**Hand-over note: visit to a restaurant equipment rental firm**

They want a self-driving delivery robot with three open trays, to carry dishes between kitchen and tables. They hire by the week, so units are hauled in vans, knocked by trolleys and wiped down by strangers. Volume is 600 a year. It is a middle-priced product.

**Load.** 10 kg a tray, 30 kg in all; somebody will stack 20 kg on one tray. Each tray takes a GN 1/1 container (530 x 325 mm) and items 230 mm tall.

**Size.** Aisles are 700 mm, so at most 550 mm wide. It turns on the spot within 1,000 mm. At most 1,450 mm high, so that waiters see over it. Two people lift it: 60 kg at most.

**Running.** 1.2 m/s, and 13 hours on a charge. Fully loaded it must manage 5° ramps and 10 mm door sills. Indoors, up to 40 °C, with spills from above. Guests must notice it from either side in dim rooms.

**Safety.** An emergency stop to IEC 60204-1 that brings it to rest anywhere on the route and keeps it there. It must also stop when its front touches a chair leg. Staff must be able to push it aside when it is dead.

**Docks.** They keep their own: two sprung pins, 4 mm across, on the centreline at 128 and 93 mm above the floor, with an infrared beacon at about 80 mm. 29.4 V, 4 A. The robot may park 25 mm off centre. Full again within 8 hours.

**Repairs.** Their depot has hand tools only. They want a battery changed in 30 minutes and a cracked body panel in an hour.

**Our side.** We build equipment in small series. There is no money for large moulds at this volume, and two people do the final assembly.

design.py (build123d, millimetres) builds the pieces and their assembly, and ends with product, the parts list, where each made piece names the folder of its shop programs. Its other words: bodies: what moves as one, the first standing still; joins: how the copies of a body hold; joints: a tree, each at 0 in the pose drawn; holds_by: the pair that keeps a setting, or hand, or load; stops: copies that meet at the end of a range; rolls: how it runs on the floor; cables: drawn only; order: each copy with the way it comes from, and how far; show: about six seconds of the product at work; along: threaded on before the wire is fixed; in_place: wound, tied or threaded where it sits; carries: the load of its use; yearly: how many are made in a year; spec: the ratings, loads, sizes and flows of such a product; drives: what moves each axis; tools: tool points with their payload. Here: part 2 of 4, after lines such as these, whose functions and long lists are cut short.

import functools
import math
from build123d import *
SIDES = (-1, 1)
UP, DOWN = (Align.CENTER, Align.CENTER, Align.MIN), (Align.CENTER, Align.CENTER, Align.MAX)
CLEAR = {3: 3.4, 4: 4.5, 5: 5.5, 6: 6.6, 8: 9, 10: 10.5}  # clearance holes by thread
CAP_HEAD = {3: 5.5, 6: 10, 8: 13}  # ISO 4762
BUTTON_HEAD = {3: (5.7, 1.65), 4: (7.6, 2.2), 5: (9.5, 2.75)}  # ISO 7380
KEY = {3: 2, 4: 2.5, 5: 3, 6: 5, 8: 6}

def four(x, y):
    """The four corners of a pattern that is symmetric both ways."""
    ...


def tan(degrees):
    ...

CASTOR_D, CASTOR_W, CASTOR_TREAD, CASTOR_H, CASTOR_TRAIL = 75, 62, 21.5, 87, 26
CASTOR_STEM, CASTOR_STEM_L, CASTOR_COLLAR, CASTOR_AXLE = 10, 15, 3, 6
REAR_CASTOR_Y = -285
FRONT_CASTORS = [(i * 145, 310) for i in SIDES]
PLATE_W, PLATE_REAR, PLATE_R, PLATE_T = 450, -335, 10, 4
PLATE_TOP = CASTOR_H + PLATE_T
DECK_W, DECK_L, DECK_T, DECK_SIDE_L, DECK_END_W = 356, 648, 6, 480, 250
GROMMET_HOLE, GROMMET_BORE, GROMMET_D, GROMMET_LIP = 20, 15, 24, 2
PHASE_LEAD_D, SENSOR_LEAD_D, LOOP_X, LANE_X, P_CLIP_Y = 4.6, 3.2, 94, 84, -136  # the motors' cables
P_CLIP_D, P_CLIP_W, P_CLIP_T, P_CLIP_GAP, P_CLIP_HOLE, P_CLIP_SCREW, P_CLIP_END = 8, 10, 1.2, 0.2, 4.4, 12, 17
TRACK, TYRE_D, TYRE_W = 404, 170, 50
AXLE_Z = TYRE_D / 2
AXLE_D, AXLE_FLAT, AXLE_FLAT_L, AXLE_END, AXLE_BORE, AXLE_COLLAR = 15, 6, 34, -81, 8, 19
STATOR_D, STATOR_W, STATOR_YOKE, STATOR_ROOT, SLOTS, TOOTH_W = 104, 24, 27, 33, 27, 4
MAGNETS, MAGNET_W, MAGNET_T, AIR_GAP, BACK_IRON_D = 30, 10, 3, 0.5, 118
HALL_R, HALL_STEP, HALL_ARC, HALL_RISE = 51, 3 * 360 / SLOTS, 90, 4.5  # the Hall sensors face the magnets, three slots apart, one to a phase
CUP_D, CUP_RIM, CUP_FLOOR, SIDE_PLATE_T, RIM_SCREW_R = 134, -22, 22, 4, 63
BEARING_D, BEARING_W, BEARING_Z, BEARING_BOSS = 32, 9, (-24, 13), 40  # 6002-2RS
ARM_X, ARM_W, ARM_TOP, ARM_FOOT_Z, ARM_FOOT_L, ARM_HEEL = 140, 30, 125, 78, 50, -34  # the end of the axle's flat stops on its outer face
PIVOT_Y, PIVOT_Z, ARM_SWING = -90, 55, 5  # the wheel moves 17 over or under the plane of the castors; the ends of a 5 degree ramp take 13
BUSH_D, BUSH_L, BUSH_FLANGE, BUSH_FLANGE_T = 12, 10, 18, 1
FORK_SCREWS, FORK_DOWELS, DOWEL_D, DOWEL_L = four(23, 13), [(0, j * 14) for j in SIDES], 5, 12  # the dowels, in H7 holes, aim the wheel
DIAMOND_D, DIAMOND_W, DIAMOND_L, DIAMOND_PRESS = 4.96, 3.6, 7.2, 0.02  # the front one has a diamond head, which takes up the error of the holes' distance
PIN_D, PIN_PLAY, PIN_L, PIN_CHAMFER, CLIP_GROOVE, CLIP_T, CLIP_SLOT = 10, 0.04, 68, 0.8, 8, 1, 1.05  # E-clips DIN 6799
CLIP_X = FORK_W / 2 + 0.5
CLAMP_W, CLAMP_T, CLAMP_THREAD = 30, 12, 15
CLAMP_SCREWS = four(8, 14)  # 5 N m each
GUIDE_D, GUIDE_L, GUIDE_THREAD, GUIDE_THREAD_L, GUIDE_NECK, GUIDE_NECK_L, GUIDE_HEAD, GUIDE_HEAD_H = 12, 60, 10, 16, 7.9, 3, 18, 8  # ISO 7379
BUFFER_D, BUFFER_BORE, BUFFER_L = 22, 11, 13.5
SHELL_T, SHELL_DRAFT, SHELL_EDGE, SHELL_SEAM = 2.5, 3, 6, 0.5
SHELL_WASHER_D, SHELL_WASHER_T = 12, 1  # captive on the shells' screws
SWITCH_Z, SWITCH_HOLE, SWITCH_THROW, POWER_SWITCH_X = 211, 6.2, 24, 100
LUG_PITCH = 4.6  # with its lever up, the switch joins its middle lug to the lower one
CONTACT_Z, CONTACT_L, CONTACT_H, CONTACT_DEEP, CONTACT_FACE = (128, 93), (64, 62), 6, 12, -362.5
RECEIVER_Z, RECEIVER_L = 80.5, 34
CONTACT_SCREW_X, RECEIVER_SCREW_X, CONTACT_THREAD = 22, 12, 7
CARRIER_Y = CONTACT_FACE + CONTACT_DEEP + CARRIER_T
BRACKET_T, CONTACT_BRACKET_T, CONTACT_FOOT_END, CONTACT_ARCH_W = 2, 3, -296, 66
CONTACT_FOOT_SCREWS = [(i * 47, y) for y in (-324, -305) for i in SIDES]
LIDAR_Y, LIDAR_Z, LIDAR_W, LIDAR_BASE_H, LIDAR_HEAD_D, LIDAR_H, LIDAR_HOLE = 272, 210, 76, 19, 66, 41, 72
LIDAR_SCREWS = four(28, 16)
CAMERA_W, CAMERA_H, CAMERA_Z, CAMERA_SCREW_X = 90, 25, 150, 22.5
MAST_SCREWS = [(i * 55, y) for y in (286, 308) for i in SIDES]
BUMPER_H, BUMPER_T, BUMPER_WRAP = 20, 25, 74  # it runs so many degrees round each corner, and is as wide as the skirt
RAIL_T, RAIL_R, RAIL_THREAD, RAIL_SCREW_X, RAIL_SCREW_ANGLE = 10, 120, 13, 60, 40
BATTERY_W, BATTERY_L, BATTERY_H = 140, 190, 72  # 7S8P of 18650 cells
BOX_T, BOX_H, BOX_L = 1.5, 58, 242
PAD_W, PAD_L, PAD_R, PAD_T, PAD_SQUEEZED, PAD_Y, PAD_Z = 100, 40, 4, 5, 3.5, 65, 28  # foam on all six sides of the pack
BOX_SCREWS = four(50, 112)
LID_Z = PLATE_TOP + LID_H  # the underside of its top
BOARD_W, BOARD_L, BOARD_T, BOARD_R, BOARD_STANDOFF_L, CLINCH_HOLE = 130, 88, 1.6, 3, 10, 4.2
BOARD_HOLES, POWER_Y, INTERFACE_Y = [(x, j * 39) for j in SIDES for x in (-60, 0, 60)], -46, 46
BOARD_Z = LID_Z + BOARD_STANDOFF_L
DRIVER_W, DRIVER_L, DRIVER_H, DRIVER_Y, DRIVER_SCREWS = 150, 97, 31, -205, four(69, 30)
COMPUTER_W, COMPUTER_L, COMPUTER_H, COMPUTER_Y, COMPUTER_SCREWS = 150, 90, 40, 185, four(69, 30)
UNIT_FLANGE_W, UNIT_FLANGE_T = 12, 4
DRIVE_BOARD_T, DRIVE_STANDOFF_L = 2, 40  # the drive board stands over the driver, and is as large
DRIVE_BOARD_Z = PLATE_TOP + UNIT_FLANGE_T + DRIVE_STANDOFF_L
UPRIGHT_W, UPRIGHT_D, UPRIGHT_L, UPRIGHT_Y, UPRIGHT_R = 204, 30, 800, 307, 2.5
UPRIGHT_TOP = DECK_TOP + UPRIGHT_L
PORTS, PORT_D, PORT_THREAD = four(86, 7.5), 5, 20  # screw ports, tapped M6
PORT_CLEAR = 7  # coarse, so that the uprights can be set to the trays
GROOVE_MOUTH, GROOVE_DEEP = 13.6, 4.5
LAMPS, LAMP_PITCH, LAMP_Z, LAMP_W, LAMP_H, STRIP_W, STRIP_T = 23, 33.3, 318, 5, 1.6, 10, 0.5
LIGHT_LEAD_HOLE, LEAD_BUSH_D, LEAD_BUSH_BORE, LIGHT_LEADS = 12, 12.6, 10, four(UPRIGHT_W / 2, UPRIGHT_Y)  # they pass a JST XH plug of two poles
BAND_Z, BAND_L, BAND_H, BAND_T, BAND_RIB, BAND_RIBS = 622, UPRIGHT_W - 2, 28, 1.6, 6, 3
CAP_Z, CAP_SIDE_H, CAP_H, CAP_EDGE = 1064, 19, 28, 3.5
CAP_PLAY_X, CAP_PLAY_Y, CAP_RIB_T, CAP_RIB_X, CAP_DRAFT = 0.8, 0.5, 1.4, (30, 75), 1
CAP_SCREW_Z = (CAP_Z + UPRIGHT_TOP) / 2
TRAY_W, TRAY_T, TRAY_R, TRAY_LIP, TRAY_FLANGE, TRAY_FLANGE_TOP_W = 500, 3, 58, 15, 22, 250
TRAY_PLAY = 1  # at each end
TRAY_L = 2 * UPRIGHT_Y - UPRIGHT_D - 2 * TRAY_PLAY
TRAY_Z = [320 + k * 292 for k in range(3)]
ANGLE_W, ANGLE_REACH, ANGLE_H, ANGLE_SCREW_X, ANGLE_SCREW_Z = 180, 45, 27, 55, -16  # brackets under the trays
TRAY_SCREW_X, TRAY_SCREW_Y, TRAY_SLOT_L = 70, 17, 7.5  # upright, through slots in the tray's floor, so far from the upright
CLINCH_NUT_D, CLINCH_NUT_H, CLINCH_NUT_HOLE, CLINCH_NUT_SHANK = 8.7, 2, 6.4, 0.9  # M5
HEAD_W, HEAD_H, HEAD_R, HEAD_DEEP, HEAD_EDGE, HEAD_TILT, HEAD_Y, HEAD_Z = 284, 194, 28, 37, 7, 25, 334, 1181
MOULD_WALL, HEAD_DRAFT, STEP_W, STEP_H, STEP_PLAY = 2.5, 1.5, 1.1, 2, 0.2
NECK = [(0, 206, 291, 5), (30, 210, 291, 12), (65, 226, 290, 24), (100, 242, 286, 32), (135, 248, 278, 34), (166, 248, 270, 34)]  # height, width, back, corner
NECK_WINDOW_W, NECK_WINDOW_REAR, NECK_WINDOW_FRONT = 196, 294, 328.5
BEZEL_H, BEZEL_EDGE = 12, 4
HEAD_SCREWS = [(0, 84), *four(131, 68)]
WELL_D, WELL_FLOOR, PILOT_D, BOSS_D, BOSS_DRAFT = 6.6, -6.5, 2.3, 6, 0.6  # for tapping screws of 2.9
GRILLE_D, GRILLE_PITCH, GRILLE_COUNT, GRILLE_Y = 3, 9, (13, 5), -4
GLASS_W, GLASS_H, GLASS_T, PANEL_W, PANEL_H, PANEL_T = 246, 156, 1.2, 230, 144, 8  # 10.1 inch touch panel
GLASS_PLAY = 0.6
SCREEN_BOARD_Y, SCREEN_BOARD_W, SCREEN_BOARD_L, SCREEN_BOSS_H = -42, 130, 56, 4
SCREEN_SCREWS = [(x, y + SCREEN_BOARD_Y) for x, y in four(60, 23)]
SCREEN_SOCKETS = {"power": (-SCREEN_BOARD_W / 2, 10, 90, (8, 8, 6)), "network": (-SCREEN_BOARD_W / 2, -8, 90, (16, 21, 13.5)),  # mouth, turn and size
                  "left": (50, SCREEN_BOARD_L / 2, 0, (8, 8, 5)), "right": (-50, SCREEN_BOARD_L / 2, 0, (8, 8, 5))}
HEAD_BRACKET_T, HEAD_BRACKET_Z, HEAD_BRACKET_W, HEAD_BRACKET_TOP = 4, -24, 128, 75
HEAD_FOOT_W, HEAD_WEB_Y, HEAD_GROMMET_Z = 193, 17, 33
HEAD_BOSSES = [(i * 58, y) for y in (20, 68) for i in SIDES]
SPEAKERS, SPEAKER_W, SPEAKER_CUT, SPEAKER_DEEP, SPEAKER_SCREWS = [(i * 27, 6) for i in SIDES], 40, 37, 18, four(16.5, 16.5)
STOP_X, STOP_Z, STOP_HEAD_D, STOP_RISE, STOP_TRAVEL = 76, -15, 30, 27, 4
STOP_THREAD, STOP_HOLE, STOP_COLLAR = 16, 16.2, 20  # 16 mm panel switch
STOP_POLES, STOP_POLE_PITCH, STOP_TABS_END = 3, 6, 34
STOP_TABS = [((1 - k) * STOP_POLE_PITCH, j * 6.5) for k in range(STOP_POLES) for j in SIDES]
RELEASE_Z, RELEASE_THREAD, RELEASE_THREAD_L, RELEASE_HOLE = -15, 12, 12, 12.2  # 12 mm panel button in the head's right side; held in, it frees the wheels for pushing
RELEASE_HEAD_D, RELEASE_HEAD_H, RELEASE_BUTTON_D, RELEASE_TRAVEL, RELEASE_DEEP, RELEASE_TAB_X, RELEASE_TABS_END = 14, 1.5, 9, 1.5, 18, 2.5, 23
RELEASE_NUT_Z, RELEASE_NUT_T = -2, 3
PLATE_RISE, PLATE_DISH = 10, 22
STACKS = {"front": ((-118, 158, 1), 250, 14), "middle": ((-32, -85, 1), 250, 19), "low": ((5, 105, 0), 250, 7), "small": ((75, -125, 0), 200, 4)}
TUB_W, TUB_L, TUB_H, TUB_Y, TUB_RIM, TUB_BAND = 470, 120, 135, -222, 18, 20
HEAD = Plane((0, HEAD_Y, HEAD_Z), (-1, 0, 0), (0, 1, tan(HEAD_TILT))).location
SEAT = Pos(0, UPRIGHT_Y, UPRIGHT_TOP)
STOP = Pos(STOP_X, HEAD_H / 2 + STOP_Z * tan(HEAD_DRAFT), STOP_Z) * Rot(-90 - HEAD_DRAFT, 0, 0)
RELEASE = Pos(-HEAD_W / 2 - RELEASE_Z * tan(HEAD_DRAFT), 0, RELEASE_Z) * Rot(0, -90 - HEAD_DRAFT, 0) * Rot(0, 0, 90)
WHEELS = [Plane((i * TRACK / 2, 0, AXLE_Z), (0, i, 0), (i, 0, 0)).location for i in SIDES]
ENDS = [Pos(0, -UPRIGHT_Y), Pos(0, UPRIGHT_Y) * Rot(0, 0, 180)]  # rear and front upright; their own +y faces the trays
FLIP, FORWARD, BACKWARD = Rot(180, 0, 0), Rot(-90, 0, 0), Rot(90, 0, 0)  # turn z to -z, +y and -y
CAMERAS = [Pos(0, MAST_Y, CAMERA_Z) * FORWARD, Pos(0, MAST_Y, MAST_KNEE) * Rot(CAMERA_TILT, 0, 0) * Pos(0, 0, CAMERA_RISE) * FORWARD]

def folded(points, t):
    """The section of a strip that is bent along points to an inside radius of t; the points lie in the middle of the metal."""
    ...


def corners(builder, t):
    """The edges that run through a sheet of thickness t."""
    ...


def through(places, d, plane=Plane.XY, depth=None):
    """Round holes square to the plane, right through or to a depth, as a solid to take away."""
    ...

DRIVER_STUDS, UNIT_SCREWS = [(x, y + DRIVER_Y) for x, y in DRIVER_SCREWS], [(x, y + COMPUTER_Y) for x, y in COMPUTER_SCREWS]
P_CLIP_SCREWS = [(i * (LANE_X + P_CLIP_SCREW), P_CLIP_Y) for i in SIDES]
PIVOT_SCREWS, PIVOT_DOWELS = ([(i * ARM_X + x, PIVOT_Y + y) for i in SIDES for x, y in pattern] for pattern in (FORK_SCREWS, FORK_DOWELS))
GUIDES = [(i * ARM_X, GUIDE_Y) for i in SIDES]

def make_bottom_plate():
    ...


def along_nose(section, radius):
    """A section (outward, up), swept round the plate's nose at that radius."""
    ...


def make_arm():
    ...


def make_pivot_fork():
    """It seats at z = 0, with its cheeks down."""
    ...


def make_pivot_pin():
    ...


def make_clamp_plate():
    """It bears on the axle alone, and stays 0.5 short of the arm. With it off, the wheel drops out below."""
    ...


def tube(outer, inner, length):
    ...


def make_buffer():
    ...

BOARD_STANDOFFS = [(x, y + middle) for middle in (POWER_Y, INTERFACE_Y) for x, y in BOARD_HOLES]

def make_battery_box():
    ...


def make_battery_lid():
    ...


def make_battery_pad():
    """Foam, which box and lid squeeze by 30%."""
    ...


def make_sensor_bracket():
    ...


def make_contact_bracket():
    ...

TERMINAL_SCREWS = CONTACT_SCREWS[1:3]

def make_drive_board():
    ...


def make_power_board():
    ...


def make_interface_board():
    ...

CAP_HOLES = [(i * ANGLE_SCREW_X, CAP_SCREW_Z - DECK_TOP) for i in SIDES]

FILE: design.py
def band_section():
    with BuildSketch() as section:
        with GridLocations(0, (BAND_H - BAND_RIB) / (BAND_RIBS - 1), 1, BAND_RIBS):
            Circle(BAND_RIB / 2)
        Rectangle(BAND_RIB, BAND_H - BAND_RIB, align=(Align.MAX, Align.CENTER))
        with Locations((-BAND_T, 0)):
            Rectangle(BAND_T, BAND_H, align=(Align.MIN, Align.CENTER))
            Rectangle(BAND_H, BAND_H, align=(Align.MAX, Align.CENTER), mode=Mode.SUBTRACT)
    return section.sketch


def make_band():
    with BuildPart() as band:
        extrude(band_section(), BAND_L / 2, both=True)
    return band.part


def cap_body(inset=0):
    """The cap as a solid, from its rim up; with an inset, the room in it."""
    w, d = (size + 2 * (play + MOULD_WALL - inset) for size, play in ((UPRIGHT_W, CAP_PLAY_X), (UPRIGHT_D, CAP_PLAY_Y)))
    half = w / 2 + inset
    radius = (half**2 + (CAP_H - CAP_SIDE_H) ** 2) / (2 * (CAP_H - CAP_SIDE_H))
    with BuildPart() as body:
        with BuildSketch():
            RectangleRounded(w, d, UPRIGHT_R + MOULD_WALL - inset)
        extrude(amount=CAP_H + 1, taper=CAP_DRAFT)
        with Locations(Pos(0, 0, CAP_H - radius) * Rot(0, 90, 0) * BACKWARD):
            Cylinder(radius - inset, 2 * d, mode=Mode.INTERSECT)
        fillet(body.faces().sort_by(Axis.Z)[-1].edges(), CAP_EDGE - inset)
    return body.part


def cap_ribs():
    """Ribs that stand on the upright's end."""
    with BuildPart() as ribs:
        with BuildSketch(Plane.XY.offset(UPRIGHT_TOP - CAP_Z)):
            with Locations(*[(i * x, 0) for x in CAP_RIB_X for i in SIDES]):
                Rectangle(CAP_RIB_T, 2 * UPRIGHT_D)
            with Locations(*[(i * UPRIGHT_W / 2, 0) for i in SIDES]):
                Rectangle(4 * GROOVE_DEEP, CAP_RIB_T)
        extrude(amount=CAP_H, taper=-BOSS_DRAFT)
        add(cap_body(MOULD_WALL / 2), mode=Mode.INTERSECT)
    return ribs.part


def cap_moulding():
    with BuildPart() as cap:
        add(cap_body())
        add(cap_body(MOULD_WALL), mode=Mode.SUBTRACT)
        add(cap_ribs())
    return cap.part


def make_cap():
    with BuildPart() as cap:
        add(cap_moulding())
        add(through([(x, CAP_SCREW_Z - CAP_Z) for x, _ in CAP_HOLES], CLEAR[4], Plane.XZ, -UPRIGHT_D), mode=Mode.SUBTRACT)
    return cap.part


def make_tray():
    t = TRAY_T
    x, y = TRAY_W / 2 - t / 2, TRAY_L / 2 - t / 2
    flat_w, flat_l = TRAY_W - 4 * t, TRAY_L - 4 * t
    with BuildPart() as tray:
        with BuildSketch(Plane.YZ):
            add(folded([(-y, TRAY_FLANGE), (-y, t / 2), (y, t / 2), (y, TRAY_FLANGE)], t))
        extrude(amount=flat_w / 2 - TRAY_R, both=True)
        with BuildSketch(Plane.XZ) as outline:  # the end flanges slope down to the corners
            end = flat_w / 2 - TRAY_R
            Polygon((-end, 0), (end, 0), (end, 3 * t), (TRAY_FLANGE_TOP_W / 2, TRAY_FLANGE), (-TRAY_FLANGE_TOP_W / 2, TRAY_FLANGE), (-end, 3 * t), align=None)
            fillet(outline.vertices().group_by(Axis.Y)[-1], 100)
        extrude(amount=TRAY_L, both=True, mode=Mode.INTERSECT)
        with BuildSketch(Plane.XZ):
            add(folded([(-x, TRAY_LIP), (-x, t / 2), (x, t / 2), (x, TRAY_LIP)], t))
        extrude(amount=flat_l / 2 - TRAY_R, both=True)
        fillet(corners(tray, t).filter_by(Axis.X).filter_by(lambda e: abs(e.center().Z - TRAY_LIP) < 0.01), 3)
        with BuildSketch():
            RectangleRounded(flat_w, flat_l, TRAY_R)
        extrude(amount=t)
        with BuildSketch():
            with Locations(*four(TRAY_SCREW_X, TRAY_L / 2 + TRAY_PLAY - TRAY_SCREW_Y)):
                SlotOverall(TRAY_SLOT_L, CLEAR[5], rotation=90)
        extrude(amount=t, mode=Mode.SUBTRACT)
    return tray.part


def make_tray_bracket():
    t = BRACKET_T
    with BuildPart() as bracket:
        with BuildSketch(Plane.YZ):
            add(folded([(t / 2, -ANGLE_H), (t / 2, -t / 2), (ANGLE_REACH, -t / 2)], t))
        extrude(amount=ANGLE_W / 2, both=True)
        fillet(corners(bracket, t), 8)
        add(through([(i * ANGLE_SCREW_X, ANGLE_SCREW_Z) for i in SIDES], CLEAR[5], Plane.XZ), mode=Mode.SUBTRACT)
        add(through([(i * TRAY_SCREW_X, TRAY_SCREW_Y) for i in SIDES], CLINCH_NUT_HOLE), mode=Mode.SUBTRACT)
    return bracket.part


# ---------------------------------------------------------------- head


def level(height):
    """A level plane at a height over the upright's end, in the head's coordinates; its y is the robot's."""
    return Plane(HEAD.inverse() * Pos(0, 0, UPRIGHT_TOP + height))


def head_outline(inset=0):
    with BuildSketch() as outline:
        RectangleRounded(HEAD_W - 2 * inset, HEAD_H - 2 * inset, HEAD_R - inset)
    return outline.sketch


@functools.cache
def head_body(inset=0):
    """The rear shell as a solid: a slab, and a neck that flows from the upright into it. With an inset, the room in it."""
    with BuildPart() as neck:
        for height, w, back, r in NECK:
            with BuildSketch(level(height)):
                with Locations((0, back + inset)):
                    RectangleRounded(w - 2 * inset, HEAD_H, r - inset, align=(Align.CENTER, Align.MIN))
        loft()
        if inset:
            split(bisect_by=level(inset))
        extrude(head_outline(inset), -HEAD_H, taper=HEAD_DRAFT, mode=Mode.INTERSECT)
    with BuildPart() as body:
        extrude(head_outline(inset), inset - HEAD_DEEP, taper=HEAD_DRAFT)
        fillet(body.edges().group_by(Axis.Z)[0], HEAD_EDGE - inset)
        add(neck.part)
    return body.part


def neck_window():
    """The opening in the neck's floor, through which the bracket stands on the upright.."""
    with BuildPart() as window:
        with BuildSketch(level(-1)):
            with Locations((0, NECK_WINDOW_REAR)):
                Rectangle(NECK_WINDOW_W, NECK_WINDOW_FRONT - NECK_WINDOW_REAR, align=(Align.CENTER, Align.MIN))
        extrude(amount=MOULD_WALL + 1)
    return window.part


def tapered(places, d, z, depth, way=1):
    """Drafted pins that are d across at z and widen over depth, or narrow if way is -1."""
    with BuildPart() as pins:
        with BuildSketch(Plane.XY.offset(z)):
            with Locations(*places):
                Circle(d / 2)
        extrude(amount=depth, taper=-way * BOSS_DRAFT)
    return pins.part


@functools.cache
def head_room():
    """All that is hollow inside the rear shell: the room, less the screw pillars and the bracket's bosses, with the step at the rim."""
    with BuildPart() as room:
        add(head_body(MOULD_WALL))
        extrude(head_outline(MOULD_WALL - STEP_W - STEP_PLAY), -STEP_H - STEP_PLAY)
        add(tapered(HEAD_SCREWS, WELL_D + 4, WELL_FLOOR + MOULD_WALL, -HEAD_DEEP), mode=Mode.SUBTRACT)
        add(tapered(HEAD_BOSSES, BOSS_D, HEAD_BRACKET_Z, -HEAD_DEEP), mode=Mode.SUBTRACT)
        add(tapered(HEAD_BOSSES, PILOT_D, HEAD_BRACKET_Z, -HEAD_DEEP, -1) & head_body(MOULD_WALL))
    return room.part


def head_moulding():
    with BuildPart() as shell:
        add(head_body())
        add(head_room(), mode=Mode.SUBTRACT)
        add(neck_window(), mode=Mode.SUBTRACT)
        add(tapered(HEAD_SCREWS, WELL_D, WELL_FLOOR, -HEAD_DEEP), mode=Mode.SUBTRACT)
        add(through(HEAD_SCREWS, CLEAR[3], depth=-HEAD_DEEP), mode=Mode.SUBTRACT)
        with BuildSketch():
            with Locations((0, GRILLE_Y)):
                with GridLocations(GRILLE_PITCH, GRILLE_PITCH, *GRILLE_COUNT):
                    Circle(GRILLE_D / 2)
        extrude(amount=-HEAD_H, mode=Mode.SUBTRACT)
    return shell.part


def make_head_shell():
    with BuildPart() as shell:
        add(head_moulding())
        with Locations(STOP):
            Cylinder(STOP_HOLE / 2, 4 * MOULD_WALL, mode=Mode.SUBTRACT)
        with Locations(RELEASE):
            Cylinder(RELEASE_HOLE / 2, 4 * MOULD_WALL, mode=Mode.SUBTRACT)
    return shell.part


def bezel_body(inset=0):
    with BuildPart() as body:
        extrude(head_outline(inset), BEZEL_H - inset, taper=HEAD_DRAFT)
        fillet(body.edges().group_by(Axis.Z)[-1], BEZEL_EDGE - inset)
    return body.part


def bezel_pilots():
    foot = WELL_FLOOR + MOULD_WALL
    return tapered(HEAD_SCREWS, PILOT_D, foot, BEZEL_H - MOULD_WALL - foot, -1)


def bezel_room():
    """All that is hollow inside the bezel: the room, less the screw bosses and the ledge under the glass."""
    foot = WELL_FLOOR + MOULD_WALL
    with BuildPart() as room:
        add(bezel_body(MOULD_WALL))
        with BuildSketch(Plane.XY.offset(BEZEL_H - MOULD_WALL - GLASS_T)):
            RectangleRounded(GLASS_W + 3, GLASS_H + 3, 7.5)
        extrude(amount=BEZEL_H, mode=Mode.SUBTRACT)
        add(tapered(HEAD_SCREWS, BOSS_D, foot, BEZEL_H - foot), mode=Mode.SUBTRACT)
        add(bezel_pilots())
    return room.part


def make_bezel():
    foot = WELL_FLOOR + MOULD_WALL
    with BuildPart() as bezel:
        add(bezel_body())
        with BuildSketch():  # the tongue that locates it in the shell
            add(head_outline(MOULD_WALL - STEP_W))
            add(head_outline(MOULD_WALL), mode=Mode.SUBTRACT)
        extrude(amount=-STEP_H)
        add(bezel_room(), mode=Mode.SUBTRACT)
        add(tapered(HEAD_SCREWS, BOSS_D, foot, -foot))
        add(bezel_pilots(), mode=Mode.SUBTRACT)
        with BuildSketch(Plane.XY.offset(BEZEL_H)):
            RectangleRounded(GLASS_W + 2 * GLASS_PLAY, GLASS_H + 2 * GLASS_PLAY, 6)
        extrude(amount=-GLASS_T, mode=Mode.SUBTRACT)
        with BuildSketch(Plane.XY.offset(BEZEL_H)):
            RectangleRounded(PANEL_W + 2, PANEL_H + 2, 1)
        extrude(amount=-MOULD_WALL - GLASS_T, mode=Mode.SUBTRACT)
    return bezel.part


HEAD_PANEL = SEAT.inverse() * HEAD * Pos(0, 0, HEAD_BRACKET_Z)  # the back of the bracket's leaning panel, from the upright's end
SPEAKER_HOLES = [(x + u, y + v) for x, y in SPEAKERS for u, v in SPEAKER_SCREWS]


def make_head_bracket():
    t, web = HEAD_BRACKET_T, HEAD_WEB_Y + HEAD_BRACKET_T / 2
    tip = (HEAD_PANEL * Pos(0, HEAD_BRACKET_TOP, t / 2)).position
    knee = tip.Z - (web - tip.Y) / tan(HEAD_TILT)
    rear = NECK_WINDOW_REAR + 0.2 - UPRIGHT_Y
    with BuildPart() as bracket:
        with BuildSketch(Plane.YZ):
            add(folded([(rear, t / 2), (web, t / 2), (web, knee), (tip.Y, tip.Z)], t))
        extrude(amount=HEAD_FOOT_W / 2, both=True)
        with BuildSketch(Plane.XZ):  # the web narrows from the foot to the leaning panel
            half = [(HEAD_FOOT_W / 2, 0), (HEAD_FOOT_W / 2, 5 * t), (HEAD_BRACKET_W / 2, knee - 4 * t), (HEAD_BRACKET_W / 2, HEAD_H)]
            Polygon(*half, *[(-x, z) for x, z in reversed(half)], align=None)
        extrude(amount=HEAD_H, both=True, mode=Mode.INTERSECT)
        fillet(corners(bracket, t).group_by(Axis.Z)[-1] + corners(bracket, t).group_by(Axis.Z)[0].group_by(Axis.Y)[0], 4)
        add(through(PORTS, PORT_CLEAR, depth=t), mode=Mode.SUBTRACT)
        add(through([(0, 0)], GROMMET_HOLE, depth=t), mode=Mode.SUBTRACT)
        add(through([(0, HEAD_GROMMET_Z)], GROMMET_HOLE, Plane.XZ), mode=Mode.SUBTRACT)
        for places, d in ((SPEAKERS, SPEAKER_CUT), (SPEAKER_HOLES, 3), (HEAD_BOSSES, CLEAR[3])):
            add(through(places, d, Plane(HEAD_PANEL), t), mode=Mode.SUBTRACT)
    return bracket.part


# ---------------------------------------------------------------- bought: hub motor

RIM_SCREWS = [(RIM_SCREW_R * math.cos(k * math.pi / 3), RIM_SCREW_R * math.sin(k * math.pi / 3)) for k in range(6)]


def turned(*points):
    """A solid of revolution about z, from its half section (radius, z)."""
    with BuildPart() as body:
        with BuildSketch(Plane.XZ):
            Polygon(*points, align=None)
        revolve(axis=Axis.Z)
    return body.part


def make_motor_axle():
    r, collar, low, high = AXLE_D / 2, AXLE_COLLAR / 2, BEARING_Z[0] + BEARING_W, BEARING_Z[1]
    with BuildPart() as axle:
        add(turned((AXLE_BORE / 2, AXLE_END), (r, AXLE_END), (r, low), (collar, low), (collar, high), (r, high), (r, CUP_FLOOR - 0.5), (0, CUP_FLOOR - 0.5), (0, -5), (AXLE_BORE / 2, -5)))
        with Locations((0, AXLE_FLAT, AXLE_END)):
            Box(AXLE_D, AXLE_D, AXLE_FLAT_L, align=(Align.CENTER, Align.MIN, Align.MIN), mode=Mode.SUBTRACT)
        add(through([(0, -9)], 6, Plane.YZ, AXLE_D), mode=Mode.SUBTRACT)  # the leads come out here to the windings
    return axle.part


def make_motor_stator():
    with BuildPart() as stator:
        with BuildSketch():
            Circle(STATOR_D / 2)
            Circle(STATOR_D / 2 - 2.5, mode=Mode.SUBTRACT)
            with PolarLocations(STATOR_D / 2, SLOTS, 180 / SLOTS):
                Rectangle(8, 2, mode=Mode.SUBTRACT)  # slot mouths
            with PolarLocations(STATOR_ROOT - 1, SLOTS):
                Rectangle(STATOR_D / 2 - STATOR_ROOT, TOOTH_W, align=(Align.MIN, Align.CENTER))
            Circle(STATOR_ROOT)
            Circle(STATOR_YOKE, mode=Mode.SUBTRACT)
        extrude(amount=STATOR_W / 2, both=True)
        Cylinder(STATOR_YOKE, 4)  # pressed steel spider
        Cylinder(AXLE_COLLAR / 2, STATOR_W, mode=Mode.SUBTRACT)
        with PolarLocations(19, 5):
            Cylinder(4.5, STATOR_W, mode=Mode.SUBTRACT)
    return stator.part


def make_motor_windings():
    with BuildPart() as coil:
        with BuildSketch(Plane.YZ.offset(STATOR_ROOT + 1)):
            RectangleRounded(TOOTH_W + 3.4, STATOR_W + 9, 3.2)
            Rectangle(TOOTH_W, STATOR_W, mode=Mode.SUBTRACT)
        extrude(amount=14)
    with BuildPart() as windings:
        with PolarLocations(0, SLOTS):
            add(coil.part)
        with Locations((0, 0, -STATOR_W / 2 - 3)):  # the phase links
            add(tube(2 * STATOR_ROOT + 4, 2 * STATOR_ROOT - 2, 2))
    return windings.part


def make_motor_hall_board():
    """Three Hall sensors and the encoder's reader, on a curved board."""
    inner, face = BEARING_BOSS / 2 + 4, -STATOR_W / 2 - HALL_RISE
    with BuildPart() as board:
        with BuildSketch(Plane.XZ):
            with Locations((inner, face)):
                Rectangle(STATOR_D / 2 - inner, BOARD_T, align=(Align.MIN, Align.MAX))
        revolve(axis=Axis.Z, revolution_arc=HALL_ARC)
        with Locations((0, 0, face)):
            with PolarLocations(HALL_R, 3, HALL_ARC / 2 - HALL_STEP, 3 * HALL_STEP):
                Box(1.5, 4, HALL_RISE - 0.5, align=UP)
        with Locations((0, 0, face - BOARD_T)):
            with PolarLocations(inner + 3, 1, HALL_ARC / 2):
                Box(5, 6, 1.5, align=DOWN)
    return board.part


def make_motor_encoder_ring():
    return tube(BEARING_BOSS + 6, BEARING_BOSS, 4)


def make_motor_magnets():
    face = STATOR_D / 2 + AIR_GAP
    with BuildPart() as ring:
        with BuildSketch():
            Circle(BACK_IRON_D / 2)
            Circle(face + MAGNET_T, mode=Mode.SUBTRACT)
            with PolarLocations(face, MAGNETS):
                Rectangle(MAGNET_T + 0.5, MAGNET_W, align=(Align.MIN, Align.CENTER))
        extrude(amount=STATOR_W / 2 + 1, both=True)
    return ring.part


def make_motor_cup():
    r, inner, boss, seat, out = CUP_D / 2, BACK_IRON_D / 2, BEARING_BOSS / 2, BEARING_D / 2, TYRE_W / 2
    with BuildPart() as cup:
        add(turned((inner, CUP_RIM), (r, CUP_RIM), (r, out), (boss + 4, out), (boss, out + 1), (0, out + 1), (0, CUP_FLOOR + 1), (seat - 3, CUP_FLOOR + 1), (seat - 3, CUP_FLOOR),
                   (seat, CUP_FLOOR), (seat, BEARING_Z[1]), (boss, BEARING_Z[1]), (boss, CUP_FLOOR), (inner, CUP_FLOOR)))
        with Locations((0, 0, CUP_FLOOR)):
            with PolarLocations((boss + inner) / 2, 6):
                Box(inner - boss + 2, 3, 4, align=DOWN)  # ribs
        add(through(RIM_SCREWS, 4, Plane.XY.offset(CUP_RIM), 9), mode=Mode.SUBTRACT)
    return cup.part


def make_motor_side_plate():
    r, boss, seat, out, low = CUP_D / 2, BEARING_BOSS / 2, BEARING_D / 2, CUP_RIM - SIDE_PLATE_T, BEARING_Z[0]
    with BuildPart() as plate:
        add(turned((AXLE_D / 2 + 3.5, out), (r, out), (r, CUP_RIM), (BACK_IRON_D / 2, CUP_RIM), (BACK_IRON_D / 2, CUP_RIM + 2), (BACK_IRON_D / 2 - 3, CUP_RIM + 2), (BACK_IRON_D / 2 - 3, CUP_RIM),
                   (boss, CUP_RIM), (boss, low + BEARING_W), (seat, low + BEARING_W), (seat, low), (AXLE_D / 2 + 3.5, low)))
        add(through(RIM_SCREWS, CLEAR[4]), mode=Mode.SUBTRACT)
    return plate.part


def make_motor_bearing_inner_ring():
    return tube(20.4, AXLE_D, BEARING_W)


def make_motor_bearing_outer_ring():
    return tube(BEARING_D, 20.6, BEARING_W)


def make_tyre():
    with BuildPart() as tyre:
        Cylinder(TYRE_D / 2, TYRE_W)
        fillet(tyre.edges().filter_by(GeomType.CIRCLE), 8)
        Cylinder(CUP_D / 2, TYRE_W, mode=Mode.SUBTRACT)
        with Locations((0, 0, -10.5), (0, 0, 7.5)):  # tread grooves
            add(tube(TYRE_D + 2, TYRE_D - 4, 3), mode=Mode.SUBTRACT)
    return tyre.part


# ---------------------------------------------------------------- bought: castor; it seats at z = 0 and trails toward +x

CASTOR_HUB = Pos(CASTOR_TRAIL, 0, CASTOR_D / 2 - CASTOR_H)
CASTOR_GAP = CASTOR_W - 2 * CASTOR_TREAD


def make_castor_stem():
    with BuildPart() as stem:
        Cylinder(CASTOR_STEM / 2, CASTOR_STEM_L, align=UP)
        chamfer(stem.edges().sort_by(Axis.Z)[-1], 1)
        with BuildSketch():
            RegularPolygon(0.8 * CASTOR_STEM, 6, major_radius=False)
        extrude(amount=-CASTOR_COLLAR)
        Cylinder(CASTOR_STEM / 2, CASTOR_COLLAR + 0.45 * CASTOR_D, align=DOWN)
    return stem.part


def make_castor_hood():
    with BuildPart() as fork:
        with BuildSketch(Plane.XZ):
            with Locations((CASTOR_TRAIL, CASTOR_D / 2 - CASTOR_H)):
                Circle(CASTOR_D / 2 + 3)
                Rectangle(3 * CASTOR_D, 3 * CASTOR_D, rotation=35, align=(Align.CENTER, Align.MAX), mode=Mode.SUBTRACT)
        extrude(amount=CASTOR_W / 2 - 0.5, both=True)
        fillet(fork.edges().filter_by(GeomType.CIRCLE), 1.5)
        with Locations((0, 0, -CASTOR_COLLAR - 0.2)):  # the boss that turns on the stem
            Cylinder(CASTOR_GAP / 2 + 1.5, CASTOR_D / 2, align=DOWN)
        with Locations(CASTOR_HUB * FORWARD, CASTOR_HUB * BACKWARD):
            Cylinder(CASTOR_D / 2 - 3, CASTOR_GAP / 2, align=UP)
            with Locations((0, 0, CASTOR_GAP / 2)):
                Cylinder(CASTOR_D / 2 + 1, CASTOR_TREAD, align=UP, mode=Mode.SUBTRACT)
            Cylinder(CASTOR_AXLE / 2, CASTOR_W / 2 - 4, align=UP)
        Cylinder(CASTOR_STEM / 2 + 0.1, CASTOR_COLLAR + 0.45 * CASTOR_D + 0.2, align=DOWN, mode=Mode.SUBTRACT)
    return fork.part


def make_castor_wheel():
    with BuildPart() as wheel:
        with Locations((0, 0, CASTOR_W / 2)):
            Cylinder(CASTOR_D / 2, CASTOR_TREAD - 0.3, align=DOWN)
            fillet(wheel.edges().filter_by(GeomType.CIRCLE), 4)
            Cylinder(0.36 * CASTOR_D, 1.5, align=DOWN, mode=Mode.SUBTRACT)
            Cylinder(0.12 * CASTOR_D, 1.5, align=DOWN)
        Cylinder(CASTOR_AXLE / 2 + 0.1, CASTOR_W / 2 - 3.9, align=UP, mode=Mode.SUBTRACT)
    return wheel.part



BATTERY_Z = PLATE_TOP + BOX_T + PAD_SQUEEZED
BATTERY_LEAD = (BATTERY_W / 2, -45, BATTERY_H - 9)

def make_battery():
    with BuildPart() as battery:
        Box(BATTERY_W, BATTERY_L, BATTERY_H, align=UP)
        fillet(battery.edges(), 4)
        with Locations(BATTERY_LEAD):
            Box(4, 36, 9)  # the outlet of its two leads
    return battery.part


def finned_unit(w, l, h, screws, sockets):
    """An aluminium case with fins on top, a flange at each side, and sockets (x, side, width) in its long walls."""
    with BuildPart() as unit:
        Box(w - 2 * UNIT_FLANGE_W, l, h, align=UP)
        with Locations((0, 0, h)):
            with GridLocations(8, 0, 15, 1):
                Box(5, l, 8, align=DOWN, mode=Mode.SUBTRACT)
        with BuildSketch():
            RectangleRounded(w, l, 3)
        extrude(amount=UNIT_FLANGE_T)
        add(through(screws, CLEAR[4]), mode=Mode.SUBTRACT)
        for x, side, width in sockets:
            with Locations((x, side * l / 2, SOCKET_Z)):
                Box(width, 2 * SOCKET_OUT, 10)
    return unit.part


SOCKET_Z, SOCKET_OUT = 13, 4
DRIVER_SOCKETS = {"left phases": (-28, -1, 18), "right phases": (28, -1, 18), "left sensors": (-51, -1, 18), "right sensors": (51, -1, 18), "power": (0, -1, 16),
                  "can": (-30, 1, 14), "stop": (-50, 1, 10)}
COMPUTER_SOCKETS = {"power": (-48, -1, 12), "serial": (-8, -1, 14), "upper camera": (-40, 1, 14), "lidar": (-20, 1, 14), "camera": (0, 1, 14), "head": (30, 1, 16)}


def make_motor_driver():
    return finned_unit(DRIVER_W, DRIVER_L, DRIVER_H, DRIVER_SCREWS, DRIVER_SOCKETS.values())


def make_computer():
    return finned_unit(COMPUTER_W, COMPUTER_L, COMPUTER_H, COMPUTER_SCREWS, COMPUTER_SOCKETS.values())


def make_lidar():
    with BuildPart() as lidar:
        with BuildSketch():
            RectangleRounded(LIDAR_W, LIDAR_W, 12)
        extrude(amount=LIDAR_BASE_H)
        with Locations((0, -LIDAR_W / 2, 8)):
            Box(14, 2 * SOCKET_OUT, 7)
        add(through(LIDAR_SCREWS, 3, depth=6), mode=Mode.SUBTRACT)
    return lidar.part


def make_lidar_window():
    with BuildPart() as window:
        with Locations((0, 0, LIDAR_BASE_H)):
            Cylinder(LIDAR_HEAD_D / 2, LIDAR_H - LIDAR_BASE_H, align=UP)
        fillet(window.edges().group_by(Axis.Z)[-1], 2)
    return window.part


def make_depth_camera():
    with BuildPart() as camera:
        with BuildSketch():
            SlotOverall(CAMERA_W, CAMERA_H)
        extrude(amount=CAMERA_H)
        Box(12, 7, 2 * SOCKET_OUT)
        add(through([(-32, 0), (-17, 0), (4, 0), (32, 0)], 9, Plane.XY.offset(CAMERA_H), -1), mode=Mode.SUBTRACT)  # two imagers, projector and colour lens
        add(through([(i * CAMERA_SCREW_X, 0) for i in SIDES], 3, depth=6), mode=Mode.SUBTRACT)
    return camera.part


def make_dock_receiver():
    with BuildPart() as receiver:
        Box(RECEIVER_L, CONTACT_H, CONTACT_DEEP, align=UP)
        add(through([(i * RECEIVER_SCREW_X, 0) for i in SIDES], 3, depth=CONTACT_THREAD + 1), mode=Mode.SUBTRACT)
    return receiver.part


def make_bumper_strip():
    with BuildSketch() as section:
        Rectangle(BUMPER_T, BUMPER_H, align=(Align.MIN, Align.MIN))
        fillet(section.vertices().group_by(Axis.X)[-1], 0.45 * BUMPER_H)
    return along_nose(section.sketch, RAIL_R + RAIL_T / 2)


def make_light_strip():
    with BuildPart() as strip:
        with Locations((0, 0, -LAMP_PITCH / 2)):
            Box(STRIP_T, STRIP_W, LAMPS * LAMP_PITCH, align=(Align.MIN, Align.CENTER, Align.MIN))
        with Locations(*[(STRIP_T, 0, k * LAMP_PITCH) for k in range(LAMPS)]):
            Box(LAMP_H, LAMP_W, LAMP_W, align=(Align.MIN, Align.CENTER, Align.CENTER))
    return strip.part


def make_touch_screen():
    with BuildPart() as screen:
        with BuildSketch():
            RectangleRounded(GLASS_W, GLASS_H, 5.7)
        extrude(amount=GLASS_T)
        Box(PANEL_W, PANEL_H, PANEL_T, align=DOWN)
        add(through(SCREEN_SCREWS, 7, Plane.XY.offset(-PANEL_T), -SCREEN_BOSS_H))
        add(through(SCREEN_SCREWS, 3, Plane.XY.offset(-PANEL_T - SCREEN_BOSS_H), 6), mode=Mode.SUBTRACT)
    return screen.part


def make_screen_computer():
    """It seats at z = 0, with its parts toward -z."""
    with BuildPart() as board:
        with Locations((0, SCREEN_BOARD_Y)):
            Box(SCREEN_BOARD_W, SCREEN_BOARD_L, BOARD_T, align=DOWN)
            Box(40, 30, 5, align=DOWN)  # shield over the processor
            Box(16, 24, SCREEN_BOSS_H, align=UP)  # the plug that mates with the panel
            for x, y, turn, size in SCREEN_SOCKETS.values():  # they open sideways, at the board's edges
                with Locations(Pos(x, y, -BOARD_T) * Rot(0, 0, turn)):
                    Box(*size, align=(Align.CENTER, Align.MAX, Align.MAX))
        add(through(SCREEN_SCREWS, 3.2), mode=Mode.SUBTRACT)
    return board.part


def make_speaker():
    """It seats at z = 0 and sounds toward +z."""
    with BuildPart() as speaker:
        with BuildSketch():
            RectangleRounded(SPEAKER_W, SPEAKER_W, 3.4)
        extrude(amount=0.8)
        add(turned((0, 0), (SPEAKER_CUT / 2 - 0.6, 0), (14, -8), (14, -10), (15, -10), (15, 2 - SPEAKER_DEEP), (14, 2 - SPEAKER_DEEP), (14, -SPEAKER_DEEP), (0, -SPEAKER_DEEP)))
        add(turned((0, 1), (16, 1), (6, -4), (0, -2.5)), mode=Mode.SUBTRACT)  # cone and dust cap
        add(through(SPEAKER_SCREWS, 3.2), mode=Mode.SUBTRACT)
    return speaker.part


def make_stop_switch():
    with BuildPart() as body:
        Cylinder(STOP_COLLAR / 2, 5, align=UP)
        fillet(body.edges().group_by(Axis.Z)[-1], 1.2)
        Cylinder(STOP_THREAD / 2, 9.5, align=DOWN)
        with Locations((0, 0, 5)):
            Cylinder(6.7, STOP_TRAVEL + 1, align=DOWN, mode=Mode.SUBTRACT)
    return body.part


def make_stop_button():
    with BuildPart() as head:
        with Locations((0, 0, STOP_RISE)):
            Cylinder(STOP_HEAD_D / 2, 14, align=DOWN)
            fillet(head.edges().group_by(Axis.Z)[-1], 7)
            fillet(head.edges().group_by(Axis.Z)[0], 1.5)
            Cylinder(6.56, STOP_RISE - 4.2, align=DOWN)
    return head.part


def make_stop_switch_nut():
    return tube(STOP_COLLAR, STOP_THREAD, 4)


def make_stop_switch_contacts():
    with BuildPart() as contacts:
        with Locations((0, 0, -9.5)):
            Box(STOP_COLLAR, STOP_COLLAR, 6, align=DOWN)
            fillet(contacts.edges().filter_by(Axis.Z), 2)
            with GridLocations(STOP_POLE_PITCH, 0, STOP_POLES, 1):
                Box(STOP_POLE_PITCH - 0.3, 17.8, 18.5, align=DOWN)
            with Locations(*STOP_TABS):
                Box(2.8, 0.5, STOP_TABS_END - 9.5, align=DOWN)  # solder tabs
    return contacts.part


def make_release_switch():
    with BuildPart() as body:
        Cylinder(RELEASE_HEAD_D / 2, RELEASE_HEAD_H, align=UP)
        chamfer(body.edges().sort_by(Axis.Z)[-1], 0.8)
        Cylinder(RELEASE_THREAD / 2, RELEASE_THREAD_L, align=DOWN)
        Cylinder(RELEASE_THREAD / 2 - 1, RELEASE_DEEP, align=DOWN)
        with GridLocations(2 * RELEASE_TAB_X, 0, 2, 1):
            Box(0.5, 2.2, RELEASE_TABS_END, align=DOWN)  # solder tabs
        with Locations((0, 0, RELEASE_HEAD_H)):
            Cylinder(RELEASE_BUTTON_D / 2 + 0.1, 2.6 + RELEASE_TRAVEL, align=DOWN, mode=Mode.SUBTRACT)
    return body.part


def make_release_button():
    with BuildPart() as button:
        with Locations((0, 0, RELEASE_HEAD_H - 2.5)):
            Cylinder(RELEASE_BUTTON_D / 2, 2.8, align=UP)
        fillet(button.edges().sort_by(Axis.Z)[-1], 0.25)
    return button.part


def make_release_nut():
    with BuildPart() as nut:
        with BuildSketch(Plane.XY.offset(RELEASE_NUT_Z)):
            RegularPolygon(RELEASE_HEAD_D / 2, 6, major_radius=False)
            Circle(RELEASE_THREAD / 2 + 0.04, mode=Mode.SUBTRACT)
        extrude(amount=-RELEASE_NUT_T)
    return nut.part


TOGGLE = Pos(0, 0, 3.5)
LEVER = TOGGLE * Rot(0, SWITCH_THROW / 2, 0)
TERMINAL_T, TERMINAL_L = 0.8, 16


def make_toggle_switch():
    with BuildPart() as switch:
        with Locations((0, 0, -SHELL_T)):
            Box(13, 8, 10, align=DOWN)
            with GridLocations(LUG_PITCH, 0, 3, 1):
                Box(0.8, 0.8, 15, align=DOWN)
            Cylinder(3, 8, align=UP)
        with Locations(TOGGLE):
            Sphere(1.9, mode=Mode.SUBTRACT)
            Cone(1.4, 2.2, 2, align=UP, mode=Mode.SUBTRACT)
    return switch.part


def make_toggle_lever():
    with BuildPart() as lever:
        Sphere(1.85)
        Cone(1.2, 1.6, 11.5, align=UP)
    return lever.part


def make_toggle_nut():
    with BuildPart() as nut:
        add(hexagon(8, 1.6))
        Cylinder(3, 1.6, align=UP, mode=Mode.SUBTRACT)
    return nut.part


def make_ring_terminal():
    with BuildPart() as terminal:
        with BuildSketch():
            Circle(3.3)
            Rectangle(6, 3.4, align=(Align.MIN, Align.CENTER))
            Circle(1.6, mode=Mode.SUBTRACT)
        extrude(amount=TERMINAL_T)
        with BuildSketch(Plane.YZ.offset(5.5)):
            with Locations((0, 2.45)):
                Circle(2.45)
        extrude(amount=TERMINAL_L - 5.5)
    return terminal.part


# ---------------------------------------------------------------- bought: fasteners


def screw(d, length, *head):
    """A screw that bears at z = 0; head is its outline (radius, z) from the rim up."""
    with BuildPart() as body:
        add(turned((0, -length), (d / 2 - 0.1 * d, -length), (d / 2, 0.1 * d - length), (d / 2, 0), *head, (0, head[-1][1])))
        with BuildSketch(Plane.XY.offset(head[-1][1])):
            RegularPolygon(KEY[round(d)] / 2, 6, major_radius=False)
        extrude(amount=-0.55 * head[-1][1], mode=Mode.SUBTRACT)
    return body.part


def make_cap_screw(d, length):
    r = CAP_HEAD[d] / 2
    return screw(d, length, (r, 0), (r, 0.9 * d), (r - 0.08 * d, d))


def make_button_screw(d, length):
    r, h = BUTTON_HEAD[d][0] / 2, BUTTON_HEAD[d][1]
    return screw(d, length, (r, 0), (r, 0.15 * h), (0.88 * r, 0.5 * h), (0.5 * r, h))


def make_washer_screw():
    """A button screw M4 x 12 with a large captive washer; the washer bears at z = 0."""
    t, r, h = SHELL_WASHER_T, BUTTON_HEAD[4][0] / 2, BUTTON_HEAD[4][1]
    return screw(4, 12 - t, (SHELL_WASHER_D / 2, 0), (SHELL_WASHER_D / 2, t), (r, t), (0.88 * r, t + 0.5 * h), (0.5 * r, t + h))


def make_dowel():
    with BuildPart() as dowel:
        Cylinder(DOWEL_D / 2, DOWEL_L, align=UP)
        chamfer(dowel.edges().filter_by(GeomType.CIRCLE), 0.5)
    return dowel.part


def make_diamond_pin():
    """Its lands face along x, square to the line between the dowels."""
    with BuildPart() as pin:
        Cylinder((DOWEL_D + DIAMOND_PRESS) / 2, DOWEL_L - PLATE_T, align=UP)
        with Locations((0, 0, DOWEL_L)):
            Cylinder(DIAMOND_D / 2, PLATE_T, align=DOWN)
        chamfer([pin.edges().filter_by(GeomType.CIRCLE).sort_by(Axis.Z)[k] for k in (0, -1)], 0.5)
        with BuildSketch(Plane.XY.offset(DOWEL_L)):
            Circle(DIAMOND_L)
            Polygon((DIAMOND_L / 2, 0), (0, DIAMOND_W / 2), (-DIAMOND_L / 2, 0), (0, -DIAMOND_W / 2), align=None, mode=Mode.SUBTRACT)
        extrude(amount=-PLATE_T, mode=Mode.SUBTRACT)
    return pin.part


def make_clinch_nut():
    r, shank = CLINCH_NUT_D / 2, CLINCH_NUT_HOLE / 2
    return turned((2.5, -CLINCH_NUT_SHANK), (shank, -CLINCH_NUT_SHANK), (shank, 0), (r, 0), (r, CLINCH_NUT_H), (2.5, CLINCH_NUT_H))


def make_tapping_screw():
    with BuildPart() as body:
        add(turned((0, -13), (0.3, -13), (1.45, -10.7), (1.45, 0), (2.75, 0), (2.75, 1.4), (1.8, 2.4), (0, 2.4)))
        with Locations(Pos(0, 0, 2.4), Pos(0, 0, 2.4) * Rot(0, 0, 90)):
            Box(3, 0.7, 1.3, align=DOWN, mode=Mode.SUBTRACT)
    return body.part


def hexagon(flats, height):
    with BuildPart() as body:
        with BuildSketch():
            RegularPolygon(flats / 2, 6, major_radius=False)
        extrude(amount=height)
    return body.part


def make_shoulder_screw():
    """Its shoulder seats at z = 0."""
    thread, neck, shank, head, top = GUIDE_THREAD / 2, GUIDE_NECK / 2, GUIDE_D / 2, GUIDE_HEAD / 2, GUIDE_L + GUIDE_HEAD_H
    with BuildPart() as body:
        add(turned((0, -GUIDE_THREAD_L), (thread - 1, -GUIDE_THREAD_L), (thread, 1 - GUIDE_THREAD_L), (thread, -GUIDE_NECK_L), (neck, -GUIDE_NECK_L), (neck, 0),
                   (shank, 0), (shank, GUIDE_L), (head, GUIDE_L), (head, top - 0.7), (head - 0.7, top), (0, top)))
        with BuildSketch(Plane.XY.offset(top)):
            RegularPolygon(3, 6, major_radius=False)
        extrude(amount=-4.9, mode=Mode.SUBTRACT)
    return body.part


def make_flange_nut():
    with BuildPart() as nut:
        add(hexagon(15, 10))
        add(turned((0, 0), (10.9, 0), (10.9, 1.5), (7.5, 3), (0, 3)))
        Cylinder(CASTOR_STEM / 2, 10, align=UP, mode=Mode.SUBTRACT)
    return nut.part


def make_standoff(length):
    """M4, with a stud and a tapped hole of 8."""
    with BuildPart() as standoff:
        add(hexagon(7, length))
        Cylinder(2, 8, align=DOWN)
        with Locations((0, 0, length)):
            Cylinder(2, 8, align=DOWN, mode=Mode.SUBTRACT)
    return standoff.part


def make_bush():
    r = BUSH_D / 2
    return turned((PIN_D / 2, BUSH_FLANGE_T), (BUSH_FLANGE / 2, BUSH_FLANGE_T), (BUSH_FLANGE / 2, 0), (r, 0), (r, BUSH_FLANGE_T - BUSH_L + 0.8), (r - 0.45, BUSH_FLANGE_T - BUSH_L), (PIN_D / 2, BUSH_FLANGE_T - BUSH_L))


def make_clip():
    with BuildPart() as clip:
        with BuildSketch():
            Circle(CLIP_GROOVE)
            Circle(CLIP_GROOVE / 2, mode=Mode.SUBTRACT)
            Polygon((0, -3.3), (3, -3.3), (CLIP_GROOVE, -4.5), (CLIP_GROOVE, 4.5), (3, 3.3), (0, 3.3), align=None, mode=Mode.SUBTRACT)
        extrude(amount=CLIP_T)
    return clip.part


def make_lead_bush():
    """Rubber, squeezed into the deck from below; it ends flush with its top."""
    r, bore = LEAD_BUSH_D / 2, LEAD_BUSH_BORE / 2
    return turned((bore, -1), (r + 1, -1), (r + 1, 0), (r, 0), (r, DECK_T - 1), (r - 0.6, DECK_T), (bore, DECK_T))


def make_p_clip():
    """The cable runs along y, and the screw stands at +x."""
    t = P_CLIP_T
    r, bend, upper = (P_CLIP_D + t) / 2, 1 + t / 2, 1.5 * t + P_CLIP_GAP
    fall = math.degrees(math.asin((r + t / 2 - upper - bend) / (r + bend)))
    x = (r + bend) * math.cos(math.radians(fall))
    with BuildPart() as clip:
        with BuildLine(Plane.XZ) as band:
            Line((P_CLIP_END, t / 2), (0, t / 2))
            CenterArc((0, r + t / 2), r, -90, -270 - fall)
            CenterArc((x, upper + bend), bend, 180 - fall, 90 + fall)
            Line((x, upper), (P_CLIP_END, upper))
        with BuildSketch(Plane((P_CLIP_END, 0, t / 2), (0, 1, 0), (-1, 0, 0))):
            Rectangle(P_CLIP_W, t)
        sweep(path=band.line)
        add(through([(P_CLIP_SCREW, 0)], P_CLIP_HOLE), mode=Mode.SUBTRACT)
        fillet(clip.edges().filter_by(Axis.Z).group_by(Axis.X)[-1], 4)
    return clip.part


def make_grommet(panel):
    """For a thick panel; it is pushed in from above, cone first."""
    r, bore, seat = GROMMET_D / 2, GROMMET_BORE / 2, GROMMET_HOLE / 2
    return turned((bore, -GROMMET_LIP), (seat - 0.5, -GROMMET_LIP), (seat + 0.9, 0), (seat, 0), (seat, panel), (r, panel), (r, panel + GROMMET_LIP), (bore, panel + GROMMET_LIP))


# ---------------------------------------------------------------- the load


def make_plate_stack(d, count):
    r, rims = d / 2, [PLATE_DISH + k * PLATE_RISE for k in range(count)]
    well = rims[-1] - PLATE_DISH + 7
    side = [point for z in rims for point in ((r - 12, z - 8), (r + 6, z))]
    with BuildPart() as stack:
        with BuildSketch(Plane.XZ) as half:
            Polygon((0, 0), (0.6 * r, 0), *side, (0.78 * r, rims[-1] - 3), (0.6 * r, well), (0, well), align=None)
            fillet(half.vertices().filter_by(lambda v: v.X > r), 1.8)
        revolve(axis=Axis.Z)
    return stack.part


def make_tub():
    with BuildPart() as tub:
        with BuildSketch(Plane.XY.offset(TUB_H)):
            RectangleRounded(TUB_W, TUB_L, 22)
        extrude(amount=-TUB_H, taper=6)
        with BuildSketch(Plane.XY.offset(TUB_H)):
            RectangleRounded(TUB_W + 8, TUB_L + 8, 26)
        extrude(amount=-TUB_RIM)
        with BuildSketch(Plane.XY.offset(TUB_H)):  # the stacking band under the rim
            RectangleRounded(TUB_W + 2, TUB_L + 2, 23)
        extrude(amount=-TUB_RIM - TUB_BAND)
        with BuildSketch(Plane.XY.offset(TUB_H)):
            RectangleRounded(TUB_W - 6, TUB_L - 6, 19)
        extrude(amount=3 - TUB_H, taper=6, mode=Mode.SUBTRACT)
    return tub.part


# ---------------------------------------------------------------- assembly


def at(places, z, turn=Rot()):
    return [Pos(x, y, z) * turn for x, y in places]


def placed(places, piece):
    return [place * piece for place in places]


CASTOR_PLACES = at([(i * ARM_X, REAR_CASTOR_Y) for i in SIDES] + FRONT_CASTORS, CASTOR_H, Rot(0, 0, -90))
PIVOTS = [Pos(i * ARM_X, PIVOT_Y, PIVOT_Z) for i in SIDES]
OUTWARD = [Rot(0, 90 * i, 0) for i in SIDES]
CLAMPS = [(i * ARM_X + x, y) for i in SIDES for x, y in CLAMP_SCREWS]
CARRIER = Pos(0, CARRIER_Y) * BACKWARD
PADS = [*at([(0, j * PAD_Y) for j in SIDES], 0, FLIP), *at([(0, j * PAD_Y) for j in SIDES], BATTERY_H),
        *[Rot(0, 0, 90 * k) * Pos(0, (BATTERY_L, BATTERY_W)[k % 2] / 2, PAD_Z) * FORWARD for k in range(4)]]
TERMINALS = [CARRIER * Pos(*screw) * FLIP * Rot(0, 0, turn) for screw, turn in zip(TERMINAL_SCREWS, (90, -90))]
SCREEN = HEAD * Pos(0, 0, BEZEL_H - GLASS_T)
SCREEN_BOARD = SCREEN * Pos(0, 0, -PANEL_T - SCREEN_BOSS_H)
LOADS = {name: Pos(x, y, TRAY_Z[k] + TRAY_T) for name, ((x, y, k), _, _) in STACKS.items()}
ANGLES = [end * Pos(0, UPRIGHT_D / 2, z) for z in TRAY_Z for end in ENDS]
TRAY_SCREWS = [a * Pos(i * TRAY_SCREW_X, TRAY_SCREW_Y) for a in ANGLES for i in SIDES]

if __name__ == "__main__":
    m3x6, m4x8, m4x10, m5x12 = make_button_screw(3, 6), make_button_screw(4, 8), make_button_screw(4, 10), make_button_screw(5, 12)
    m3x14, m6x20, m8x20, tapping = make_cap_screw(3, 14), make_cap_screw(6, 20), make_cap_screw(8, 20), make_tapping_screw()
    assembly = Compound(children=[
        Pos(0, 0, CASTOR_H) * make_bottom_plate(),  # Bottom plate-1
        *placed(CASTOR_PLACES, make_castor_stem()),  # Castor stem
        *placed(CASTOR_PLACES, make_castor_hood()),  # Castor hood
        *placed([c * CASTOR_HUB * way for c in CASTOR_PLACES for way in (FORWARD, BACKWARD)], make_castor_wheel()),  # Castor wheel
        *placed(at(FRONT_CASTORS, PLATE_TOP), make_flange_nut()),  # Castor nut
        *placed(at([(i * ARM_X, PIVOT_Y) for i in SIDES], CASTOR_H), make_pivot_fork()),  # Pivot fork
        *placed(at(PIVOT_DOWELS[::2], PLATE_TOP - DOWEL_L), make_dowel()),  # Fork dowel
        *placed(at(PIVOT_DOWELS[1::2], PLATE_TOP - DOWEL_L), make_diamond_pin()),  # Diamond pin
        *placed(at(PIVOT_SCREWS, PLATE_TOP), m6x20),  # Fork screw
        *placed([p * way * Pos(0, 0, ARM_W / 2) for p in PIVOTS for way in OUTWARD], make_bush()),  # Pivot bush
        *placed([p * OUTWARD[1] for p in PIVOTS], make_pivot_pin()),  # Pivot pin
        *placed([p * way * Pos(0, 0, CLIP_X) * Rot(0, 0, -90) for p in PIVOTS for way in OUTWARD], make_clip()),  # Pivot clip
        *placed([Pos(i * ARM_X, 0) for i in SIDES], make_arm()),  # Suspension arm
        *placed([Pos(i * ARM_X, 0, AXLE_Z - AXLE_D / 2 - CLAMP_T) for i in SIDES], make_clamp_plate()),  # Clamp plate
        *placed(at(CLAMPS, AXLE_Z - AXLE_D / 2 - CLAMP_T, FLIP), make_cap_screw(6, 25)),  # Clamp screw
        *placed(at(GUIDES, PLATE_TOP), make_shoulder_screw()),  # Guide screw
        *placed(at(GUIDES, CASTOR_H, FLIP), make_flange_nut()),  # Guide nut
        *placed(at(GUIDES, PLATE_TOP) + at(GUIDES, PLATE_TOP + GUIDE_L - BUFFER_L), make_buffer()),  # Buffer
        *placed(WHEELS, make_motor_axle()),  # Motor axle
        *placed(WHEELS, make_motor_stator()),  # Motor stator
        *placed(WHEELS, make_motor_windings()),  # Motor windings
        *placed(WHEELS, make_motor_hall_board()),  # Motor Hall board
        *placed([w * Pos(0, 0, z) for w in WHEELS for z in BEARING_Z], make_motor_bearing_inner_ring()),  # Motor bearing inner ring
        *placed([w * Pos(0, 0, z) for w in WHEELS for z in BEARING_Z], make_motor_bearing_outer_ring()),  # Motor bearing outer ring
        *placed(WHEELS, make_motor_magnets()),  # Motor rotor magnets
        *placed(WHEELS, make_motor_cup()),  # Motor rotor cup
        *placed(WHEELS, make_motor_side_plate()),  # Motor side plate
        *placed([w * Pos(0, 0, CUP_RIM + 1.5) for w in WHEELS], make_motor_encoder_ring()),  # Motor encoder ring
        *placed([w * p for w in WHEELS for p in at(RIM_SCREWS, CUP_RIM - SIDE_PLATE_T, FLIP)], m4x10),  # Motor screw
        *placed(WHEELS, make_tyre()),  # Tyre
        *placed([Pos(i * LANE_X, P_CLIP_Y, PLATE_TOP) * Rot(0, 0, 90 - 90 * i) for i in SIDES], make_p_clip()),  # P-clip
        *placed(at(P_CLIP_SCREWS, PLATE_TOP + 2 * P_CLIP_T + P_CLIP_GAP), m4x8),  # P-clip screw
        Pos(0, 0, PLATE_TOP) * make_battery_box(),  # Battery box-1
        *placed([Pos(0, 0, BATTERY_Z) * p for p in PADS], make_battery_pad()),  # Battery pad
        Pos(0, 0, BATTERY_Z) * make_battery(),  # Battery-1
        Pos(0, 0, PLATE_TOP + BOX_T) * make_battery_lid(),  # Battery lid-1
        *placed(at(BOX_SCREWS, PLATE_TOP + 2 * BOX_T), m4x8),  # Battery screw
        *placed(at(BOARD_STANDOFFS, LID_Z), tube(CLINCH_HOLE, 3, BOARD_STANDOFF_L)),  # Board standoff
        Pos(0, POWER_Y, BOARD_Z) * make_power_board(),  # Power board-1
        Pos(0, INTERFACE_Y, BOARD_Z) * make_interface_board(),  # Interface board-1
        *placed(at(BOARD_STANDOFFS, BOARD_Z + BOARD_T), m3x6),  # Board screw
        Pos(0, DRIVER_Y, PLATE_TOP) * make_motor_driver(),  # Motor driver-1
        Pos(0, COMPUTER_Y, PLATE_TOP) * make_computer(),  # Computer-1
        *placed(at(UNIT_SCREWS, PLATE_TOP + UNIT_FLANGE_T), m4x8),  # Unit screw
        *placed(at(DRIVER_STUDS, PLATE_TOP + UNIT_FLANGE_T), make_standoff(DRIVE_STANDOFF_L)),  # Drive standoff
        Pos(0, DRIVER_Y, DRIVE_BOARD_Z) * make_drive_board(),  # Drive board-1
        *placed(at(DRIVER_STUDS, DRIVE_BOARD_Z + DRIVE_BOARD_T), m4x8),  # Drive board screw
        Pos(0, 0, PLATE_TOP) * make_sensor_bracket(),  # Sensor bracket-1
        Pos(0, LIDAR_Y, LIDAR_Z) * make_lidar(),  # Lidar-1
        Pos(0, LIDAR_Y, LIDAR_Z) * make_lidar_window(),  # Lidar window-1
        *placed([Pos(0, LIDAR_Y) * p for p in at(LIDAR_SCREWS, LIDAR_Z - BRACKET_T, FLIP)], m3x6),  # Lidar screw
        *placed(CAMERAS, make_depth_camera()),  # Depth camera
        *placed([c * Pos(i * CAMERA_SCREW_X, 0, -BRACKET_T) * FLIP for c in CAMERAS for i in SIDES], m3x6),  # Camera screw
        Pos(0, 0, PLATE_TOP) * make_contact_bracket(),  # Contact bracket-1
        *placed(at(MAST_SCREWS, PLATE_TOP + BRACKET_T) + at(CONTACT_FOOT_SCREWS, PLATE_TOP + CONTACT_BRACKET_T), m4x8),  # Bracket screw
